Subject: Liquid cold plate for our accelerator modules

Hello,

We are moving our GPU servers to the rack's liquid loop. We need a cold plate that sits on each accelerator module's bare dies and also cools its voltage regulators. We expect 20,000 a year, at no more than 130 euros each.

The module is an OAM, 102 x 165 mm. The tray leaves 10 mm more past one end and 40 mm above the board. The plate may weigh 1.9 kg. The dies cover 58 x 54 mm and need at least 0.2 MPa. A stiffener beside them, 0.5 mm higher, has four M3.5 threads on 102 x 38 mm and two unequally placed 3.3 mm locating holes. Regulators line both long sides and stand at both ends, 1.6 to 2.1 mm lower than the dies. A 7 mm driver must still reach the module's own screws, on 102 x 86 mm.

The module gives off 1,000 W, and its case must stay under 75 C. Coolant is 25% propylene glycol: 1.5 l/min at 40 C and 3.5 bar. Allow 0.25 bar of pressure drop and 1.5 m/s. Three times the working pressure must leave no permanent bend. No aluminium or plain steel may touch the coolant.

Our hoses end in swivel elbows of 5 mm bore, 36 mm apart near the plate's middle. Each has an O-ring for an 8 mm bore, a 10 mm collar, and a lock ring whose four tabs turn 45 degrees. Somebody will pull on a hose with 100 N. Four M2.5 clips on 77 x 80 mm hold a leak cord.

Technicians swap plates in the drawn-out tray with ordinary hand tools. Nothing may drop into the server, and the plate must not fit the wrong way round.

Our own heat-exchanger shop will build it. It has one furnace, so each plate gets one heat, and two people at a bench with no load gauges.

Regards,
Server hardware purchasing

The designer's answer:

## What the module asks for

- **Heat.** Coolant at 1.5 l/min carries about 100 W/K, so 1,000 W warms it by 10 K. That leaves 25 K between the outlet and the 75 C case.
- **Die load.** 58 x 54 mm at 0.2 MPa needs 626 N, plus whatever the regulators' pads take.
- **Pressure.** The proof load is 10.5 bar. Brazed copper comes out soft and yields near 60 MPa.
- **Heights.** Dies and regulators differ by up to 2.1 mm. The dies must set the plate's height.

## Copper where it is wet, aluminium where it is dry

| Choice | Option | Outcome |
|---|---|---|
| Structure | Copper slab down to the regulators | 164 x 99 x 15.5 mm is 2.25 kg solid; the waterways remove only about 0.2 kg. Too heavy without much more milling |
| | **Copper exchanger in an aluminium frame** | 1.7 kg; the frame stays dry |
| Closing the galleries | Gasket and screws | The 3 mm wall between feed and return has no room for them |
| | **Brazed cover** | Every brazed joint is made in the one heat |
| Fins | Milled, 1 mm slots and walls | About 41 K from wall to coolant: too hot |
| | **Skived, 0.2 mm with 0.35 mm gaps** | About 7 K |
| Regulator loop | Both ends in series | 1.43 m/s in a 5 x 3.5 mm gallery, close to the limit |
| | **Two halves in parallel** | 0.71 m/s |
| Clamp | Screws tightened by torque | Load varies with friction, and nobody can gauge it |
| | **Springs with a shoulder stop** | Length sets the load |

## Moving heat out of the dies

The base carries 110 fins, each 0.2 x 4 x 56 mm, with about 0.049 m2 of side wall. In these narrow gaps the film coefficient is about 5,000 W/m2K and the fins are about 62% effective: 1,000 / (5,000 x 0.049 x 0.62) = 7 K. The 4 mm of copper below adds 3 K, and a 0.2 mm phase-change film of 8.5 W/mK adds 8 K. At the outlet end the case reaches 40 + 10 + 7 + 3 + 8 = 68 C with evenly spread heat.

The gaps are no finer because braze filler would wick into them.

## Holding 10.5 bar in soft copper

Held only at its edges, a 4 mm base over the 61 x 68 mm chamber would see about 0.3 x 1.05 x 61² / 4² = 73 MPa and yield. So the fin tips are brazed to the chamber roof and tie the base. This also stops coolant passing over the tips.

The body's 12 mm is used up: 2 mm of cover, 3.5 mm of gallery, a 1.45 mm web and 5.05 mm of chamber and base seat. The web is the tightest place. Under a 12 mm wide feed, taken alone, it sees 1.05 x 12² / (2 x 1.45²) = 36 MPa. The cover above sees 19 MPa.

## One route for the coolant

Supply drops through the body to a 6 mm header, crosses the fins and rises at two places behind them. Each half loops round one end, over the regulators there, and returns to the middle. The copper conducts heat in from the long sides. The wide feeds clear the port sockets' 11 mm spigots; the 2.5 mm left beneath a spigot gives about 0.8 m/s, the highest speed inside the plate.

## A clamp that needs no gauge

Each spring has 1.8 mm wire, 10.8 mm outside diameter and 2.25 active coils, about 65 N/mm. It is 12 mm free, 11.5 mm with the plate loose and 8.3 mm tight. That gives 33 N, then about 240 N, or 960 N from four. Solid length is 4.25 x 1.8 = 7.65 mm, so 0.65 mm remains. Pressed solid, at 283 N, the wire sees 8 x 283 x 9 / (3.14 x 1.8³) = 1,110 MPa, about 56% of its strength and the usual limit.

Lighter springs would not do: 1.7 mm wire with 2.4 coils, as wide and as long, gives 174 N, and 10% less, a common tolerance, would leave the dies (626 - 70) / 3,132 = 0.178 MPa.

A shoulder lands on the stiffener and ends the travel. The 3.2 mm stroke is longer than the 3 mm thread, so at nominal height a screw leaves its thread before its clip can lift the plate. A plate that has sunk by 0.5 mm leaves only 2.7 mm, and the clip would then pull it up unevenly on the bare dies: the thread must become more than 0.3 mm shorter. The clip keeps it captive.

Two guide pins enter the stiffener 3.8 mm before the plate seats. Their unequal places prevent reversed fitting. They also reach 3.5 mm past the chip face, which keeps the film off the bench when a plate is set down.

## Reaching the regulators

The frame's lands hang 1.3 to 1.8 mm above the regulators. Soft 2 mm pads fill that gap, squeezed by 0.2 to 0.7 mm. They should take about 70 N in all, an estimate still to be tested. Heat goes through pad, land and a film of grease into the body.

## Pieces and how they are made

| Piece | Material | Process and what it asks |
|---|---|---|
| Body | Copper | Forged, then milled on both sides; round inside corners |
| Cover | Copper | Blanked from strip: one thickness; port marks milled |
| Finned base | Copper | Milled and skived; nothing but the fins above their roots |
| Port sockets, 2 | Copper | Turned, then milled; finished before brazing, so no chips reach the fins |
| Bosses, 4 | Copper | Cold headed; drilled and tapped after brazing |
| Frame | Aluminium A380 | Die cast; 2 degrees of draft, 1.2 mm thinnest rim; seat and lands milled |
| Springs, 4 | Music wire, nickel plated | Coiled, ends ground, pressed solid once |
| Washers, 8 | Stainless 304 | Blanked; flat, one thickness |
| Pads, 5 | Filled silicone gel | Cut with steel-rule dies |

The price aim settles the body's process. Milled from a solid slab, over a third of 1.7 kg of copper would become chips; 20,000 a year pays for a forging die instead.

Load screws are bought to drawing. E-clips, M3 frame screws, grooved pins, film and labels are standard purchases.

## From furnace to bench

1. Stack base, body, cover, sockets and bosses with copper-silver filler; braze in vacuum.
2. Skim the chip face, drill and tap, flush, passivate and leak test.
3. Press in the pins.
4. Fit upper washers, springs and load screws; add the lower washers and slide the E-clips along their channels.
5. Grease the frame's floor and screw it on from below.
6. Add labels, pads and film.

## Verdict against the brief

| Target | Verdict |
|---|---|
| 102 mm wide, 175 mm long | Met: 98.9 x 171.9 mm; only the nose passes the module |
| 40 mm above the board | Met by the plate: 34.3 mm with screws raised. The elbows have 13.2 mm above their sockets; the buyer has to give their height |
| 1.9 kg | Met: about 1.7 kg |
| 0.2 MPa on the dies | Met nominally: (960 - 70) / 3,132 = 0.284 MPa. Missed at worst, by the pads' estimated load: 0.193 MPa, as worked out below; to be tested with the weakest springs |
| Stiffener's threads and holes | Met: M3.5 screws on 102 x 38 mm, 3 mm pins for the 3.3 mm holes |
| Regulators' heights | Met nominally: 2 mm pads in gaps of 1.3 to 1.8 mm. Missed at worst: with the plate 0.3 mm high the widest gap is 2.1 mm, or 1.9 mm once the film has melted, so thicker and softer pads are needed; the regulators' temperature is to be tested |
| 7 mm driver | Met: 8.2 mm holes |
| Case under 75 C | 68 C calculated; to be tested with real hot spots |
| 0.25 bar drop | 0.2 bar at most expected; to be tested |
| 1.5 m/s | Met: 0.8 m/s inside, 1.27 m/s in the elbow |
| 10.5 bar, no permanent bend | 36 MPa calculated in the web; to be proof tested |
| No aluminium or plain steel wetted | Met: copper and braze only |
| Elbows and leak cord | Met: 8 mm bores 36 mm apart, M2.5 bosses on 77 x 80 mm |
| 100 N on a hose | With pressure 153 N, which bends the four lug roots to 6 x 38 x 0.9 / (5.7 x 1.2²) = 25 MPa; the braze and a side pull are to be tested |
| Swap, nothing loose, one way round | Met for the plate's parts at nominal height: four captive screws, and a lever under a stepped corner to part the film. A plate that has sunk needs the screws' shorter thread. The ports have no valves, so the coolant must be drained first. Missed for the coolant: the ports face up, so some stays in the plate. The hoses need dry-break couplings at the tray's edge, so that the plate leaves with its hoses on; their cost and pressure drop are to be settled with the buyer |
| One heat, no load gauges | Met: one brazing step, and shoulders that set the springs |
| 130 euros at 20,000 a year | Not costed; forging, casting and blanking serve it, but quotes for every piece must be added up before release |

The die load is lowest with springs 10% weak, the film's whole 0.2 mm melted away and another 0.3 mm lost to errors in height. Each spring then gives 0.9 x 65 x (3.7 - 0.5) = 187 N, or 749 N from four. If the errors lie in the dies or the base, the plate sinks by the whole 0.5 mm. The pads, squeezed that much more, take about 145 N by the same estimate, which leaves (749 - 145) / 3,132 = 0.193 MPa. They may take 120 N at most, so they must be measured at that squeeze, and softer ones chosen if they take more.

With springs 10% strong and the heights 0.3 mm the other way, the dies see up to 4 x 1.1 x 65 x 4 / 3,132 = 0.37 MPa. The brief names no upper limit; the buyer has to confirm that the bare dies bear this.

Weak spots:
- Square and round marks tell supply from return, but nothing stops crossed hoses. This is open: the buyer has to say whether each hose can be cut to reach only its own port.
- There is no handle; the plate is lifted by its frame.
- Film and pads are renewed at every swap.

The model below shows no hose couplings. I will not release the plate until the load screws' thread is shortened, the pads reach every regulator and are measured to take no more than their 120 N, the elbows' height and the dies' upper limit are known, and the quotes add up to no more than 130 euros; the couplings belong to the hoses and must be there before the first swap.

design.py (build123d, millimetres) builds the pieces and their assembly, and ends with product, the parts list, where each made piece names the folder of its shop programs. Its other words: bodies: what moves as one, the first standing still; joins: how the copies of a body hold; joints: a tree, each at 0 in the pose drawn; stops: copies that meet at the end of a range; springs: their two ends; order: each copy with the way it comes from, and how far; show: about six seconds of the product at work; prop: only held or worked on; hosted: borne by the machine named in part_of; part_of: the larger machine; yearly: how many are made in a year; spec: the ratings, loads, sizes and flows of such a product; tools: tool points with their payload.

FILE: design.py
"""Direct liquid cold plate for an OAM accelerator module: a brazed copper exchanger in a die-cast frame."""
from math import radians, tan

from build123d import *


# Body. Its top face is z = 0 for body, cover and frame; x and y count from the middle of the load screws.
BODY_X, BODY_Y, CORNER_R = 80.25, 47.75, 1.5  # half sizes; with the frame, within the OAM module's width of 102
NOSE_X, NOSE_Y, NOSE_ANGLE, INSIDE_R = -88.25, 27, 30, 3.5  # the nose alone passes the module's length of 165 or 170
BODY_T, UPPER_T, SET_IN = 12, 5, 1.5  # the lower part is set in, clear of the frame's wall
STEP_NOSE_X, STEP_X, STEP_FRONT_Y, STEP_REAR_Y = -72, 71, -36.5, 40.5  # the stepped corners
SCREW_X, SCREW_Y = 51, 19
SCREW_HOLE, CHANNEL_W, CHANNEL_H = 5.8, 12, 3  # the load screws float 0.4; their clips rise into two channels
NOTCH_W, NOTCH_Y, NOTCH_R = 9.5, 43, 2  # a driver's way to the four M3.5 screws of the OAM module
LATCH_W, LATCH_IN, LATCH_DEPTH, LATCH_GAP, LATCH_R = 6.5, 3, 2, 1.5, 1.2
LATCH_Y, LATCH_NOSE_Y = 42, 40.5

# Cover, and what stands on it
COVER_X, COVER_Y, COVER_R, COVER_INSIDE_R = 78, 45.75, 3.5, 1.5
COVER_STEP_X, COVER_STEP_Y, COVER_WING_X, COVER_NOSE_X, COVER_NOSE_Y = 72.5, 38.5, -74.5, -86, 26
BAY_W = 13.5  # the cover keeps clear of the load screws
COVER_T, COVER_PLAY, BRAZE_GAP = 2, 0.2, 0.1  # play at the sides only locates: the flat laps carry the foil, and seal
PORT_X, SUPPLY_Y, RETURN_Y = 8.5, -16, 20
KEY_X, KEY_W, KEY_STUD, KEY_DEPTH, KEY_R = 23.5, 4.2, 2, 0.5, 0.8
BOSS_X, BOSS_Y, BOSS_D, BOSS_H, BOSS_CHAMFER = 38.5, 40, 5, 3, 0.6
BOSS_SUNK, BOSS_HOLE = 4, (2.5, 4.5, 2.05, 5.5)  # a blind hole is (diameter, depth, drill, drilled depth)
CODE_LABEL, CODE_AT, DISC_LABEL, DISC_AT, LABEL_T, LABEL_R = 12, (-73.5, 0), 15, (-9, RETURN_Y), 0.1, 0.3

# Port socket: a bayonet for the maker's own elbow, of 5 bore, which comes with the hose. The elbow swivels in a lock ring,
# whose four tabs turn 45 degrees under the lugs, until its sprung fingers drop into the lobes' notches
SOCKET_D, SOCKET_H, LUG_D, LUG_T, GROOVE_D, GROOVE_W = 14, 7.5, 10.6, 1.2, 12.4, 1.2
ENTRY_W, ENTRY_R = 4, 0.8  # the tabs' four ways in, between the lugs
PILOT_D, PILOT_DEPTH, LEAD_IN, LEAD_ANGLE = 10, 6, 0.5, 30  # this bore and the next take the hose's side pull
PORT_D = 8  # the seal face, for an O-ring 6 x 1
LOBE_W, LOBE_L, LOBE_H, LOBE_R, LOBE_BLEND = 10, 17.5, 6, 3.5, 2
LOBE_NOTCH_W, LOBE_NOTCH_DEPTH, LOBE_NOTCH_R = 2.5, 0.4, 0.6
SPIGOT_D, SPIGOT_L, SPIGOT_FLATS, SPIGOT_R = 11, 3, 10, 1  # the flats set the socket's angle in the cover

# Fins and galleries
FIN_T, FIN_H, FIN_L, FIN_COUNT = 0.2, 4, 56, 110
FIN_GAP = 0.35  # the tips are brazed to the body, and filler would wick into a finer gap
BASE_L, BASE_W, BASE_T, BASE_R, BASE_SEAT = 72, 76, 4, 4, 0.8
BASE_RIM, TIP_GAP = 3.8, 0.05  # rim and tips are cut together after skiving; the rim seats first, and foil fills the gap
HEADER_W, FEED_W, GALLERY_W, GALLERY_H, GALLERY_R = 6, 12, 5, 3.5, 4
RISER_X, RISER_L, NECK_Y, WING_INNER_X, WING_OUTER_X, WING_Y = 21, 10, 4.5, 63.5, 72, 29.5

# Frame
FRAME_H, STEP_DEPTH, STEP_BLEND, DRAFT, FRAME_R, FRAME_FILLET = 14, 8, 1.5, 2, 2.2, 0.8
RIM, PLAY = 1.2, 0.5  # the thinnest rim that fills, and room for its draft and scatter
LAND_H, LAND_SLOPE, SIDE_LAND_X, FOOT_Y = 1.5, 30, 63.5, -28
END_LANDS = [(-9, 13.5), (19.5, 21.5)]  # middle and width, across the square end
SIDE_LAND_Y, END_LAND_L, NOSE_LAND_X = 39.5, 16, -76
CORE_DRAFT, WINDOW_PLAY, LEDGE_DEPTH, WALL = 5, 0.5, 5.5, 1.8  # the wall is thicker below the ledge
SEAT_IN, SEAT_H, SEAT_R = 2.5, 0.3, 1  # the body lies on a raised seat, which is milled flat
DRIVER_HOLE, DRIVER_CORE, DRIVER_COLLAR, CLIP_HOLE, CLEAR_HOLE = 8.2, 7, 11.8, 12, 3.4
PAD_T, PAD_R, SIDE_PAD, SIDE_PAD_Y = 2, 1, (88, 5), 43.25  # squeezed by 0.2 to 0.7, with about 70 N in all
END_PAD_L, PAD_MARGIN = 10, 1.5

# Fasteners
HEAD_D, HEAD_H, HEAD_CHAMFER, DRIVE_D, DRIVE_ROOT, DRIVE_DEPTH, DRIVE_MOUTH = 11, 3, 0.8, 3.35, 2.4, 2, 3.6  # T15 drive
SPRING_D, SPRING_WIRE, SPRING_L, WASHER_D, WASHER_T = 10.8, 1.8, 11.5, 11, 0.5
SPRING_FREE, SPRING_COILS = 12, 2.25  # 4 x 240 N when tight; the weakest leave 0.19 MPa on the die at worst, unless the pads are softer than estimated
SPRING_GRIND = 0.1  # both closed ends are ground flat; this is the last cut only
SHANK_D, WASHER_BORE, GUIDE_D, GUIDE_L = 5, 5.2, 6.8, 7.8
THREAD_D, THREAD_PITCH, THREAD_L = 3.5, 0.6, 3  # M3.5, into the module's stiffener
STROKE = 3.2  # longer than the thread, so that each screw comes free while the plate lies on the chip
CLIP_GROOVE, CLIP_D, CLIP_T, CLIP_PLAY, CLIP_MOUTH = 4, 9, 0.7, 0.05, 3.4  # DIN 6799
FIX_D, FIX_L, FIX_HEAD_D, FIX_HEAD_H, FIX_DOME, FIX_KEY, FIX_KEY_DEPTH = 3, 8, 5.7, 1.65, 1.4, 2, 1  # ISO 7380
FIX_Y, FIX_HOLE = 33.5, (FIX_D, 7, 2.5, 8.5)  # clear of the stiffener; two diameters of thread in the soft copper
PIN_D, PIN_L, PIN_CHAMFER = 3, 14, 0.4  # ISO 8741; they enter the stiffener 3.8 before the plate meets the chip
PIN_GROOVE = 0.6  # three grooves; their ridges, 3.25 across as sold, are squeezed to the drilled hole
PINS, PIN_SEAT = [(-41, 12), (41, -26)], 7.5  # driven to the floor; unequal, so that the plate fits one way only

# What the plate cools
DIE, SUBSTRATE, SUBSTRATE_T, CHIP_H, SHEET_T = (58, 54), (72, 76), 5, 6.5, 0.2  # heights count from under the module's board
BOARD_T, STIFFENER_X, STIFFENER, STIFFENER_H = 2.4, 48, (20, 59), 7  # a bar on each side of the chip
PIN_HOLE, PIN_FUNNEL = 3.3, 5  # in the stiffener

TOP = CHIP_H + SHEET_T + BASE_RIM - BASE_SEAT + BODY_T
Z_BODY, Z_HEAD, Z_PAD = TOP - BODY_T, TOP + WASHER_T + SPRING_L, TOP - FRAME_H - LAND_H - PAD_T
Z_CLIP, SHOULDER_L = Z_BODY + CHANNEL_H - WASHER_T - CLIP_T, Z_HEAD - STIFFENER_H - STROKE
LEAD_STEP = LEAD_IN * tan(radians(LEAD_ANGLE))
FIN_PITCH = FIN_T + FIN_GAP
PLINTH = (FIN_COUNT * FIN_PITCH, FIN_L + FIN_GAP)
CHAMBER_L, CHAMBER_W = FIN_COUNT * FIN_PITCH + FIN_GAP, FIN_L + 2 * HEADER_W
CHAMBER_H, HEADER_Y = BASE_SEAT + BASE_T - BASE_RIM + FIN_H + TIP_GAP, (FIN_L + HEADER_W) / 2
FOOT_GROW = PLAY + RIM - FRAME_H * tan(radians(DRAFT))  # the frame's underside, beyond the body's outline
END_LAND_X, LAND_R = BODY_X + FOOT_GROW - END_LAND_L / 2, FRAME_R - PLAY - RIM + FOOT_GROW
LANDS = [(END_LAND_X, *END_LANDS[0]), (END_LAND_X, *END_LANDS[1]), (NOSE_LAND_X, 0, END_LANDS[1][1])]
SMALL_PAD, END_PAD = [(END_PAD_L, width - 2 * PAD_MARGIN) for _, width in END_LANDS]
SCREWS = [(x, y) for x in (-SCREW_X, SCREW_X) for y in (-SCREW_Y, SCREW_Y)]
NOTCHES = [(x, y) for x in (-SCREW_X, SCREW_X) for y in (-NOTCH_Y, NOTCH_Y)]
FIXINGS = [(x, y) for x in (-SCREW_X, SCREW_X) for y in (-FIX_Y, FIX_Y)]
BOSSES = [(x, y) for x in (-BOSS_X, BOSS_X) for y in (-BOSS_Y, BOSS_Y)]
LATCHES = [(x, side * y) for x, y in ((BODY_X, LATCH_Y), (-BODY_X, LATCH_NOSE_Y)) for side in (-1, 1)]
PORTS = [(PORT_X, SUPPLY_Y), (PORT_X, RETURN_Y)]
RISERS = [(PORT_X, -HEADER_Y), (-RISER_X, HEADER_Y), (RISER_X, HEADER_Y)]  # down before the fins, up behind them
FEEDS = [(SUPPLY_Y, -FIN_L / 2), (-NECK_Y + (FEED_W - GALLERY_W) / 2, RETURN_Y)]  # supply to its riser; gallery to return
DRILL_POINT = tan(radians(90 - 118 / 2))
UP, DOWN = (Align.CENTER, Align.CENTER, Align.MIN), (Align.CENTER, Align.CENTER, Align.MAX)


def rounded(corners):
    """A face from corners (x, y, radius), listed anticlockwise."""
    with BuildSketch() as face:
        with BuildLine():
            FilletPolyline([c[:2] for c in corners], radius=[c[2] for c in corners], close=True)
        make_face()
    return face.sketch


def plan(grow, radius, stepped=False):
    """Corners of the outline that body and frame share, grown outward; stepped: with the corners cut back."""
    x, y, nose, inside = BODY_X + grow, BODY_Y + grow, NOSE_X - grow, INSIDE_R - grow
    nose_y = NOSE_Y + grow * tan(radians(45 - NOSE_ANGLE / 2))
    shoulder = STEP_NOSE_X - grow if stepped else -x
    flank_y = nose_y + (shoulder - nose) * tan(radians(NOSE_ANGLE))
    rear = [(shoulder, y, radius), (shoulder, flank_y, inside), (nose, nose_y, radius)]
    front = [(a, -b, r) for a, b, r in reversed(rear)]
    if not stepped:
        return [(x, -y, radius), (x, y, radius), *rear, *front]
    step, y0, y1 = STEP_X + grow, STEP_FRONT_Y - grow, STEP_REAR_Y + grow
    end = [(step, -y, radius), (step, y0, inside), (x, y0, radius), (x, y1, radius), (step, y1, inside), (step, y, radius)]
    return [*end, *rear, *front]


def with_bays(corners, edge_y, middle_y, width, radius):
    """An outline with four U-shaped bays in line with the load screws, their mouths rounded."""
    with BuildSketch() as face:
        add(rounded(corners))
        with GridLocations(2 * SCREW_X, 2 * edge_y, 2, 2):
            SlotCenterToCenter(2 * (edge_y - middle_y), width, rotation=90, mode=Mode.SUBTRACT)
        fillet([v for v in face.vertices() if abs(v.Y) > edge_y - 0.01 and abs(abs(v.X) - SCREW_X) < width / 2 + 0.01], radius)
    return face.sketch


def body_outline(lower=False):
    grow = -SET_IN if lower else 0
    return with_bays(plan(grow, CORNER_R, lower), BODY_Y + grow, NOTCH_Y, NOTCH_W, NOTCH_R)


def cover_outline():
    flank_y = COVER_NOSE_Y + (COVER_WING_X - COVER_NOSE_X) * tan(radians(NOSE_ANGLE))
    rear = [(COVER_X, COVER_STEP_Y, COVER_R), (COVER_STEP_X, COVER_STEP_Y, COVER_INSIDE_R), (COVER_STEP_X, COVER_Y, COVER_R),
            (COVER_WING_X, COVER_Y, COVER_R), (COVER_WING_X, flank_y, COVER_INSIDE_R), (COVER_NOSE_X, COVER_NOSE_Y, COVER_R)]
    return with_bays(rear + [(x, -y, r) for x, y, r in reversed(rear)], COVER_Y, SCREW_Y, BAY_W, COVER_R)


def gallery_line():
    """From each rear riser round one wing, over the regulators, and back to the middle."""
    half = [(RISER_X, HEADER_Y), (RISER_X, NECK_Y), (WING_INNER_X, NECK_Y), (WING_INNER_X, WING_Y), (WING_OUTER_X, WING_Y),
            (WING_OUTER_X, -WING_Y), (WING_INNER_X, -WING_Y), (WING_INNER_X, -NECK_Y)]
    with BuildLine() as line:
        FilletPolyline(half + [(-x, y) for x, y in reversed(half)], radius=GALLERY_R)
    return line.wire()


def blind_hole(d, depth, drill_d, drill_depth):
    """A tapped hole from z = 0 down, with the drilled hole and its point beyond."""
    with BuildPart() as hole:
        with BuildSketch(Plane.XZ):
            Polygon((0, 0), (0, -drill_depth - drill_d / 2 * DRILL_POINT), (drill_d / 2, -drill_depth),
                    (drill_d / 2, -depth), (d / 2, -depth), (d / 2, 0), align=None)
        revolve()
    return hole.part


def make_body():
    with BuildPart() as body:
        extrude(body_outline(), amount=-UPPER_T)
        with BuildSketch(Plane.XY.offset(-UPPER_T)):
            add(body_outline(lower=True))
        extrude(amount=UPPER_T - BODY_T)
        for reach, depth in ((LATCH_IN, LATCH_DEPTH), (LATCH_GAP, UPPER_T)):  # slots with a ledge, for a shipping cover's latches
            with BuildSketch(), Locations(LATCHES):
                RectangleRounded(2 * reach, LATCH_W, LATCH_R)
            extrude(amount=-depth, mode=Mode.SUBTRACT)
        with BuildSketch():  # the cover's seat
            offset(cover_outline(), COVER_PLAY)
        extrude(amount=-COVER_T, mode=Mode.SUBTRACT)
        with BuildSketch(Plane.XY.offset(-COVER_T)):  # galleries
            add(Face(gallery_line().offset_2d(GALLERY_W / 2)))
            for y0, y1 in FEEDS:
                with Locations((PORT_X, (y0 + y1) / 2)):
                    SlotCenterToCenter(abs(y1 - y0), FEED_W, rotation=90)
        extrude(amount=-GALLERY_H, mode=Mode.SUBTRACT)
        with BuildSketch(), Locations(RISERS):
            SlotOverall(RISER_L, GALLERY_W)
        extrude(amount=-BODY_T, mode=Mode.SUBTRACT)
        with BuildSketch(Plane.XY.offset(-BODY_T)):  # the base's seat
            RectangleRounded(BASE_L + 2 * BRAZE_GAP, BASE_W + 2 * BRAZE_GAP, BASE_R + BRAZE_GAP)
        extrude(amount=BASE_SEAT, mode=Mode.SUBTRACT)
        with BuildSketch(Plane.XY.offset(-BODY_T)):  # fin chamber, with a header at each end of the fins
            RectangleRounded(CHAMBER_L, CHAMBER_W, BASE_R)
        extrude(amount=CHAMBER_H, mode=Mode.SUBTRACT)
        with BuildSketch(Plane.XY.offset(-BODY_T)), GridLocations(2 * SCREW_X, 0, 2, 1):  # channels for the clips
            SlotCenterToCenter(2 * SCREW_Y, CHANNEL_W, rotation=90)
        extrude(amount=CHANNEL_H, mode=Mode.SUBTRACT)
        with Locations(SCREWS):
            Hole(SCREW_HOLE / 2)
        with Locations(BOSSES):
            Hole(BOSS_D / 2 + BRAZE_GAP, BOSS_SUNK)
        with Locations([(x, y, -BODY_T) for x, y in FIXINGS]):
            add(blind_hole(*FIX_HOLE), rotation=(180, 0, 0), mode=Mode.SUBTRACT)
        with Locations([(x, y, -BODY_T) for x, y in PINS]):
            Cylinder(PIN_D / 2, PIN_SEAT, align=UP, mode=Mode.SUBTRACT)
    return body.part


def key_recesses():
    """Recesses, each round a stud: square at the supply, round at the return."""
    with BuildSketch() as face:  # they mark which hose goes where
        with Locations((KEY_X, SUPPLY_Y)):
            RectangleRounded(KEY_W, KEY_W, KEY_R, rotation=45)
        with Locations((KEY_X, RETURN_Y)):
            Circle(KEY_W / 2)
        with Locations((KEY_X, SUPPLY_Y), (KEY_X, RETURN_Y)):
            Circle(KEY_STUD / 2, mode=Mode.SUBTRACT)
    return face.sketch


def spigot_outline(play=0):
    with BuildSketch() as face:
        Circle(SPIGOT_D / 2 + play)
        Rectangle(SPIGOT_FLATS + 2 * play, 2 * SPIGOT_D, mode=Mode.INTERSECT)
        if play:  # the punch has no sharp corner
            fillet(face.vertices(), SPIGOT_R)
    return face.sketch


def make_cover():
    with BuildPart() as cover:
        with BuildSketch():
            add(cover_outline())
            with Locations(PORTS):
                add(spigot_outline(BRAZE_GAP), mode=Mode.SUBTRACT)
            with Locations(BOSSES):
                Circle(BOSS_D / 2 + BRAZE_GAP, mode=Mode.SUBTRACT)
        extrude(amount=-COVER_T)
        extrude(key_recesses(), amount=-KEY_DEPTH, mode=Mode.SUBTRACT)
    return cover.part


def make_finned_base():
    """The chip face is z = 0."""
    with BuildPart() as base:
        with BuildSketch():
            RectangleRounded(BASE_L, BASE_W, BASE_R)
        extrude(amount=BASE_RIM)
        Box(*PLINTH, BASE_T, align=UP)
        with BuildSketch(Plane.XY.offset(BASE_T)), GridLocations(FIN_PITCH, 0, FIN_COUNT, 1):
            Rectangle(FIN_T, FIN_L)
        extrude(amount=FIN_H)
    return base.part


def lobe_outline():
    with BuildSketch() as face:
        Circle(SOCKET_D / 2)
        RectangleRounded(LOBE_W, LOBE_L, LOBE_R)
        offset(amount=LOBE_BLEND)  # out and back in: blends the lobes into the collar
        offset(amount=-LOBE_BLEND)
    return face.sketch


def lobe_notches():
    with BuildSketch() as face:
        Rectangle(LOBE_NOTCH_W, LOBE_L + 2 * LOBE_NOTCH_W)
        Circle(SOCKET_D / 2, mode=Mode.SUBTRACT)
        fillet(face.vertices(), LOBE_NOTCH_R)
    return face.sketch


def entry_outline():
    """The socket's mouth, with its four ways in."""
    with BuildSketch() as face:
        for angle in (-45, 45):
            Rectangle(2 * GROOVE_D, ENTRY_W, rotation=angle)
        Circle(GROOVE_D / 2, mode=Mode.INTERSECT)
        fillet([v for v in face.vertices() if Vector(v).length > LUG_D / 2], ENTRY_R)
    return face.sketch


def make_port_socket():
    """Stands on the cover at z = 0."""
    floor, shoulder = SOCKET_H - LUG_T - GROOVE_W, SOCKET_H - PILOT_DEPTH
    with BuildPart() as socket:
        extrude(lobe_outline(), amount=LOBE_H)
        with BuildSketch(Plane.XY.offset(LOBE_H)):
            add(lobe_notches())
        extrude(amount=-LOBE_NOTCH_DEPTH, mode=Mode.SUBTRACT)
        Cylinder(SOCKET_D / 2, SOCKET_H, align=UP)
        extrude(spigot_outline(), amount=-SPIGOT_L)
        with BuildSketch(Plane.XZ):  # the stepped bore
            Polygon((0, -SPIGOT_L), (PORT_D / 2, -SPIGOT_L), (PORT_D / 2, shoulder - LEAD_IN), (PORT_D / 2 + LEAD_STEP, shoulder),
                    (PILOT_D / 2, shoulder), (PILOT_D / 2, floor - LEAD_IN), (LUG_D / 2, floor), (LUG_D / 2, SOCKET_H), (0, SOCKET_H), align=None)
        revolve(mode=Mode.SUBTRACT)
        with Locations((0, 0, floor)):
            Cylinder(GROOVE_D / 2, GROOVE_W, align=UP, mode=Mode.SUBTRACT)
        with BuildSketch(Plane.XY.offset(SOCKET_H)):
            add(entry_outline())
        extrude(amount=-LUG_T, mode=Mode.SUBTRACT)
    return socket.part


def make_boss():
    """Passes through the cover, whose top is z = 0, into the body."""
    with BuildPart() as boss:
        with Locations((0, 0, -BOSS_SUNK)):
            Cylinder(BOSS_D / 2, BOSS_SUNK + BOSS_H, align=UP)
        chamfer(boss.edges().sort_by(Axis.Z)[-1], BOSS_CHAMFER)
        with Locations((0, 0, BOSS_H)):
            add(blind_hole(*BOSS_HOLE), mode=Mode.SUBTRACT)  # M2.5, for a leak cord's clip
    return boss.part


def drafted(corners, depth):
    """A block that hangs from z = 0 and narrows downward."""
    return extrude(rounded(corners), amount=depth, dir=(0, 0, -1), taper=DRAFT, mode=Mode.PRIVATE)

def frame_outside(stock=0):
    """The frame's outer form, before it is hollowed; stock: what the casting has more on its lands."""
    x, y, step_x, step_y = BODY_X + FOOT_GROW, BODY_Y + FOOT_GROW, STEP_X + FOOT_GROW, STEP_FRONT_Y - FOOT_GROW
    front_land = [(-SIDE_LAND_X, -y), (step_x, -y), (step_x, step_y), (x, step_y), (x, FOOT_Y),
                  (SIDE_LAND_X, FOOT_Y), (SIDE_LAND_X, -SIDE_LAND_Y), (-SIDE_LAND_X, -SIDE_LAND_Y)]
    with BuildPart() as outside:
        add(drafted(plan(PLAY + RIM, FRAME_R, stepped=True), FRAME_H))
        Box(4 * BODY_X, 4 * BODY_Y, STEP_DEPTH, align=DOWN)  # roofs the stepped corners; trimmed to the rim below
        roof = outside.faces().filter_by(Plane.XY).sort_by(Axis.Z)[1]
        fillet(roof.inner_wires()[0].edges(), STEP_BLEND)
        add(drafted(plan(PLAY + RIM, FRAME_R), FRAME_H), mode=Mode.INTERSECT)
        with BuildSketch(Plane.XY.offset(-FRAME_H)):  # lands over the regulators
            add(rounded([(*p, INSIDE_R - FOOT_GROW if p == (step_x, step_y) else LAND_R) for p in front_land]))
            with Locations((0, (y + SIDE_LAND_Y) / 2)):
                RectangleRounded(2 * SIDE_LAND_X, y - SIDE_LAND_Y, LAND_R)
            for land_x, land_y, width in LANDS:
                with Locations((land_x, land_y)):
                    RectangleRounded(END_LAND_L, width, LAND_R)
        extrude(amount=LAND_H + stock, dir=(0, 0, -1), taper=LAND_SLOPE)
        with BuildSketch(Plane.XY.offset(-FRAME_H)), Locations(NOTCHES):  # collars round the driver's holes
            Circle(DRIVER_COLLAR / 2)
        extrude(amount=LAND_H + stock, dir=(0, 0, -1), taper=LAND_SLOPE)
    return outside.part

def make_frame(stock=0):
    """With stock on its seat and lands, it is the casting, not yet drilled."""
    with BuildPart() as frame:
        add(frame_outside(stock))
        add(drafted(plan(PLAY, CORNER_R), LEDGE_DEPTH), mode=Mode.SUBTRACT)
        room = drafted(plan(PLAY + RIM - WALL, CORNER_R, stepped=True), BODY_T + SEAT_H)
        add(room.fillet(FRAME_FILLET, room.edges().group_by(Axis.Z)[0]), mode=Mode.SUBTRACT)
        with BuildSketch(Plane.XY.offset(-BODY_T - SEAT_H)):  # the body's seat
            add(rounded(plan(-SEAT_IN, SEAT_R, stepped=True)))
        extrude(amount=SEAT_H + stock, taper=CORE_DRAFT)
        with BuildSketch(Plane.XY.offset(-FRAME_H - LAND_H)) as cores:  # cored openings for base, driver and clips
            RectangleRounded(BASE_L + 2 * WINDOW_PLAY, BASE_W + 2 * WINDOW_PLAY, BASE_R + WINDOW_PLAY)
            with Locations(NOTCHES):
                Circle(DRIVER_CORE / 2)
            with Locations(SCREWS):
                Circle(CLIP_HOLE / 2)
        extrude(amount=FRAME_H + LAND_H - BODY_T + FRAME_FILLET, taper=-CORE_DRAFT, mode=Mode.SUBTRACT)
        if stock:
            extrude(cores.sketch, amount=-stock, taper=CORE_DRAFT, mode=Mode.SUBTRACT)
        else:
            for places, d in ((FIXINGS + PINS, CLEAR_HOLE), (NOTCHES, DRIVER_HOLE)):
                with Locations(places):
                    Hole(d / 2)
    return frame.part


def sheet(size, thickness, radius=PAD_R):
    with BuildPart() as flat:
        with BuildSketch():
            RectangleRounded(*size, radius)
        extrude(amount=thickness)
    return flat.part


def ring(outer, bore, height):
    with BuildPart() as tube:
        Cylinder(outer / 2, height, align=UP)
        Hole(bore / 2)
    return tube.part


def make_side_pad():
    return sheet(SIDE_PAD, PAD_T)


def make_end_pad():
    return sheet(END_PAD, PAD_T)


def make_small_pad():
    return sheet(SMALL_PAD, PAD_T)


def make_interface_sheet():
    return sheet(DIE, SHEET_T)


def make_code_label():
    return sheet((CODE_LABEL, CODE_LABEL), LABEL_T, LABEL_R)


def make_disc_label():
    with BuildPart() as label:
        Cylinder(DISC_LABEL / 2, LABEL_T, align=UP)
    return label.part


def make_washer():
    return ring(WASHER_D, WASHER_BORE, WASHER_T)


def make_spring():
    """Its end as coiled is z = 0."""
    return Pos(0, 0, SPRING_GRIND) * ring(SPRING_D, SPRING_D - 2 * SPRING_WIRE, SPRING_L)


def make_load_screw():
    """The head's underside is z = 0. The shoulder is tightened onto the module's stiffener: that locks the screw and sets the spring."""
    with BuildPart() as screw:
        Cylinder(HEAD_D / 2, HEAD_H, align=UP)
        chamfer(screw.edges().sort_by(Axis.Z)[-1], HEAD_CHAMFER)
        Cylinder(GUIDE_D / 2, GUIDE_L, align=DOWN)  # centres the spring
        Cylinder(SHANK_D / 2, SHOULDER_L, align=DOWN)
        Cylinder(THREAD_D / 2, SHOULDER_L + THREAD_L, align=DOWN)
        chamfer(screw.edges().sort_by(Axis.Z)[0], THREAD_PITCH / 2)
        with Locations((0, 0, Z_CLIP - Z_HEAD)):
            add(ring(SHANK_D, CLIP_GROOVE, CLIP_T + CLIP_PLAY), mode=Mode.SUBTRACT)
        with BuildSketch(Plane.XY.offset(HEAD_H)):  # six-lobed recess
            Circle(DRIVE_D / 2)
            with PolarLocations(DRIVE_ROOT / 2 + DRIVE_D / 6, 6):
                Circle(DRIVE_D / 6, mode=Mode.SUBTRACT)
        extrude(amount=-DRIVE_DEPTH, mode=Mode.SUBTRACT)
        with Locations((0, 0, HEAD_H)):
            CounterSinkHole(DRIVE_ROOT / 3, DRIVE_MOUTH / 2, DRIVE_DEPTH, 120)
    return screw.part


def make_e_clip():
    with BuildPart() as clip:
        add(ring(CLIP_D, CLIP_GROOVE, CLIP_T))
        Box(CLIP_D, CLIP_MOUTH, CLIP_T, align=(Align.MIN, Align.CENTER, Align.MIN), mode=Mode.SUBTRACT)
    return clip.part


def make_frame_screw():
    with BuildPart() as screw:
        Cylinder(FIX_HEAD_D / 2, FIX_HEAD_H, align=UP)
        fillet(screw.edges().sort_by(Axis.Z)[-1], FIX_DOME)
        Cylinder(FIX_D / 2, FIX_L, align=DOWN)
        with BuildSketch(Plane.XY.offset(FIX_HEAD_H)):
            RegularPolygon(FIX_KEY / 2, 6, major_radius=False)
        extrude(amount=-FIX_KEY_DEPTH, mode=Mode.SUBTRACT)
    return screw.part


def make_guide_pin():
    with BuildPart() as pin:
        Cylinder(PIN_D / 2, PIN_L, align=UP)
        chamfer(pin.edges().filter_by(GeomType.CIRCLE), PIN_CHAMFER)
        with BuildSketch(Plane.XY.offset(PIN_L / 2)), PolarLocations(PIN_D / 2, 3):
            Rectangle(PIN_GROOVE, PIN_GROOVE, rotation=45)
        extrude(amount=PIN_L / 2, mode=Mode.SUBTRACT)
    return pin.part


def make_gpu_package():
    with BuildPart() as chip:
        Box(*SUBSTRATE, SUBSTRATE_T, align=UP)
        Box(*DIE, CHIP_H, align=UP)
        Box(2 * STIFFENER_X + STIFFENER[0], SUBSTRATE[1], BOARD_T, align=UP)
        with GridLocations(2 * STIFFENER_X, 0, 2, 1):
            Box(*STIFFENER, STIFFENER_H, align=UP)
        with Locations([(x, y, STIFFENER_H) for x, y in SCREWS]):
            Hole(THREAD_D / 2, STIFFENER_H - BOARD_T)
        with Locations([(x, y, STIFFENER_H) for x, y in PINS]):
            CounterSinkHole(PIN_HOLE / 2, PIN_FUNNEL / 2, STIFFENER_H - BOARD_T, 90)
    return chip.part


if __name__ == "__main__":
    assembly = Compound(children=[
        Location((0, 0, TOP)) * make_body(),  # Body-1
        Location((0, 0, TOP)) * make_cover(),  # Cover-1
        Location((0, 0, CHIP_H + SHEET_T)) * make_finned_base(),  # Finned base-1
        *[Location((x, y, TOP)) * make_port_socket() for x, y in PORTS],  # Port socket
        *[Location((x, y, TOP)) * make_boss() for x, y in BOSSES],  # Boss
        Location((0, 0, TOP)) * make_frame(),  # Frame-1
        *[Location((x, y, TOP - FRAME_H), (180, 0, 0)) * make_frame_screw() for x, y in FIXINGS],  # Frame screw
        *[Location((x, y, Z_BODY + PIN_SEAT - PIN_L)) * make_guide_pin() for x, y in PINS],  # Guide pin
        *[Location((x, y, z)) * make_washer() for z in (TOP, Z_CLIP + CLIP_T) for x, y in SCREWS],  # Washer
        *[Location((x, y, TOP + WASHER_T - SPRING_GRIND)) * make_spring() for x, y in SCREWS],  # Spring
        *[Location((x, y, Z_HEAD)) * make_load_screw() for x, y in SCREWS],  # Load screw
        *[Location((x, y, Z_CLIP), (0, 0, 90 if y > 0 else -90)) * make_e_clip() for x, y in SCREWS],  # E-clip
        *[Location((0, y, Z_PAD)) * make_side_pad() for y in (-SIDE_PAD_Y, SIDE_PAD_Y)],  # Side pad
        Location((*LANDS[0][:2], Z_PAD)) * make_small_pad(),  # Small pad-1
        *[Location((x, y, Z_PAD)) * make_end_pad() for x, y, _ in LANDS[1:]],  # End pad
        Location((0, 0, CHIP_H)) * make_interface_sheet(),  # Interface sheet-1
        Location((*CODE_AT, TOP)) * make_code_label(),  # Code label-1
        Location((*DISC_AT, TOP)) * make_disc_label(),  # Disc label-1
        Location((0, 0, 0)) * make_gpu_package(),  # GPU package-1
    ])


def copies(name, count=4):
    return [f"{name}-{n + 1}" for n in range(count)]


CLAMPS = dict(enumerate(SCREWS, 1))
TIGHT = round(360 * STROKE / THREAD_PITCH)  # degrees, until the shoulder lands
WASHERS = copies("Washer", 8)  # four under the springs, four over the clips
PADS = [*copies("Side pad", 2), *copies("End pad", 2), "Small pad-1"]

product = {
    "name": "GPU direct liquid cold plate",
    "yearly": 20000,
    "part_of": "OAM accelerator module",
    "pieces": {  # all copper is oxygen-free, and soft once brazed
        "Body": {"folder": "body", "material": "copper", "finish": "copper"},
        "Cover": {"folder": "cover", "material": "copper", "finish": "copper"},
        "Finned base": {"folder": "finned_base", "material": "copper", "finish": "copper"},
        "Port socket": {"folder": "port_socket", "material": "copper", "finish": "copper"},
        "Boss": {"folder": "boss", "material": "copper", "finish": "copper"},
        "Frame": {"folder": "frame", "material": "aluminium A380", "finish": "aluminium"},
        "Spring": {"folder": "spring", "material": "spring steel", "finish": "nickel"},  # music wire, EN 10270-1 DH
        "Washer": {"folder": "washer", "material": "stainless steel 304", "finish": "stainless steel"},
        "Side pad": {"folder": "side_pad", "material": "silicone", "finish": "dark grey rubber"},  # all pads are ceramic-filled gel, 20 Shore 00
        "End pad": {"folder": "end_pad", "material": "silicone", "finish": "dark grey rubber"},
        "Small pad": {"folder": "small_pad", "material": "silicone", "finish": "dark grey rubber"},
        "Load screw": {"bought": "captive shoulder screw 5 x 23.5, M3.5, T15", "material": "stainless steel 304", "finish": "stainless steel",
                       "grams": 8, "hosted": True,  # a fastener maker's special, not a stock size
                       "threads": [{"male": True, "d": THREAD_D, "pitch": THREAD_PITCH, "from": [0, 0, -SHOULDER_L], "to": [0, 0, -SHOULDER_L - THREAD_L]}]},
        "E-clip": {"bought": "DIN6799 4", "finish": "stainless steel"},
        "Frame screw": {"bought": "ISO7380 M3x8", "finish": "stainless steel"},
        "Guide pin": {"bought": "grooved pin 3 x 14, half length, A1, ISO 8741", "material": "stainless steel 303", "finish": "stainless steel", "grams": 1},
        "Interface sheet": {"bought": "phase-change thermal pad 58 x 54 x 0.2, 8.5 W/mK", "material": "phase-change film", "finish": "grey plastic", "grams": 1.7},
        "Code label": {"bought": "polyester label 12 x 12", "material": "PET", "finish": "white plastic", "grams": 0.02},
        "Disc label": {"bought": "polyester label 15 round", "material": "PET", "finish": "white plastic", "grams": 0.02},
        "GPU package": {"bought": "GPU chip package 1000 W", "material": "silicon", "finish": "dark green plastic", "grams": 60, "prop": True,
                        "threads": [{"male": False, "d": THREAD_D, "pitch": THREAD_PITCH, "from": [x, y, STIFFENER_H], "to": [x, y, BOARD_T]}
                                    for x, y in SCREWS]},  # dies, substrate, stiffener and the middle of the board as one
    },
    "bodies": {"plate": ["Body-1"], **{f"screw {n}": [f"Load screw-{n}", f"E-clip-{n}", f"Washer-{n + 4}"] for n in CLAMPS}},
    "joins": [
        # Brazed in vacuum, with copper-silver foil. Filler also wicks round each boss where it passes the cover
        *[[name, "Body-1", "braze"] for name in ["Cover-1", "Finned base-1", *copies("Boss")]],
        *[[name, "Cover-1", "braze"] for name in copies("Port socket", 2)],
        *[[name, "Body-1", "press"] for name in copies("Guide pin", 2)],
        *[[name, "Body-1", "glue"] for name in copies("Frame screw")],  # the threads hold, and thread locker keeps them from turning
        *[[name, "Frame-1", "glue"] for name in PADS],  # they cling by their own tack
        ["Interface sheet-1", "Finned base-1", "glue"],  # rolled on warm, with no adhesive
        ["Code label-1", "Cover-1", "glue"],
        ["Disc label-1", "Cover-1", "glue"],
        ["Interface sheet-1", "GPU package-1", "rests"],
    ],
    # The threads are in the module's stiffener. A screw is pushed 0.2 to meet its thread, and is tight after five turns
    "joints": [{"name": f"clamp {n}", "type": "screw", "pitch": THREAD_PITCH, "on": "plate", "moves": f"screw {n}",
                "at": [x, y, TOP], "axis": [0, 0, -1], "range": [0, TIGHT]} for n, (x, y) in CLAMPS.items()],
    "stops": [*[{"joint": f"clamp {n}", "at": 0, "between": [f"Washer-{n + 4}", "Body-1"]} for n in CLAMPS],
              *[{"joint": f"clamp {n}", "at": TIGHT, "between": [f"Load screw-{n}", "GPU package-1"]} for n in CLAMPS]],
    "springs": [{"copy": f"Spring-{n}", "from": ["plate", [x, y, TOP + WASHER_T]], "to": [f"screw {n}", [x, y, Z_HEAD]]} for n, (x, y) in CLAMPS.items()],
    "order": [
        {"put": ["GPU package-1"]},
        {"group": "cold plate", "steps": [
            {"group": "exchanger", "steps": [
                {"put": ["Finned base-1"]},
                {"put": ["Body-1"], "from": [0, 0, 1], "travel": 20},
                {"put": ["Cover-1"], "from": [0, 0, 1], "travel": 20},
                {"put": copies("Port socket", 2) + copies("Boss"), "from": [0, 0, 1], "travel": 20}]},
            {"put": ["@exchanger"]},
            {"put": copies("Guide pin", 2), "from": [0, 0, -1], "travel": 20},
            {"put": WASHERS[:4], "from": [0, 0, 1], "travel": 20},
            {"put": copies("Spring"), "from": [0, 0, 1], "travel": 20},
            {"put": copies("Load screw"), "from": [0, 0, 1], "travel": 40},
            {"put": WASHERS[4:], "from": [0, 0, -1], "travel": 20},
            {"put": ["E-clip-1", "E-clip-3"], "path": [[0, SCREW_Y, 0], [0, 0, -20]]},
            {"put": ["E-clip-2", "E-clip-4"], "path": [[0, -SCREW_Y, 0], [0, 0, -20]]},
            {"put": ["Frame-1"], "from": [0, 0, -1], "travel": 30},  # on a film of thermal grease, for the regulators' heat
            {"put": copies("Frame screw"), "from": [0, 0, -1], "travel": 50},
            {"put": PADS + ["Interface sheet-1"], "from": [0, 0, -1], "travel": 50},
            {"put": ["Code label-1", "Disc label-1"], "from": [0, 0, 1], "travel": 20}]},
        {"put": ["@cold plate"], "from": [0, 0, 1], "travel": 70},
    ],
    "show": [*[{"move": {f"clamp {n}": turn}, "seconds": 0.6} for turn in (TIGHT // 2, TIGHT) for n in (1, 4, 2, 3)],  # crosswise, in two passes
             {"move": {f"clamp {n}": 0 for n in CLAMPS}, "seconds": 1.4}],
    "spec": {
        "size": [172, 99, 33.5], "grams": 1700, "watts": 1000,
        "loop": {"of": "PG25", "lpm": 1.5, "bar": 3.5, "inlet": 40, "drop_bar": 0.2},
        "flows": [{"of": "PG25", "bar": 3.5, "in": [PORT_X, SUPPLY_Y, TOP + 1], "out": [PORT_X, RETURN_Y, TOP + 1]}],
        "loads": [{"on": "Port socket-1", "newtons": 100, "way": [0, 0, 1]}, {"on": "Port socket-2", "newtons": 100, "way": [1, 0, 0]}],  # a hand's pull on a hose
        "mates": [["Load screw-1", "M3.5x0.6"], ["Boss-1", "M2.5"]],
        "swap": {"pull": [0, 0, 1], "grip": "Frame-1", "tools": True, "undo": copies("Load screw")},  # its stepped corners take a lever, to part the film
    },
}
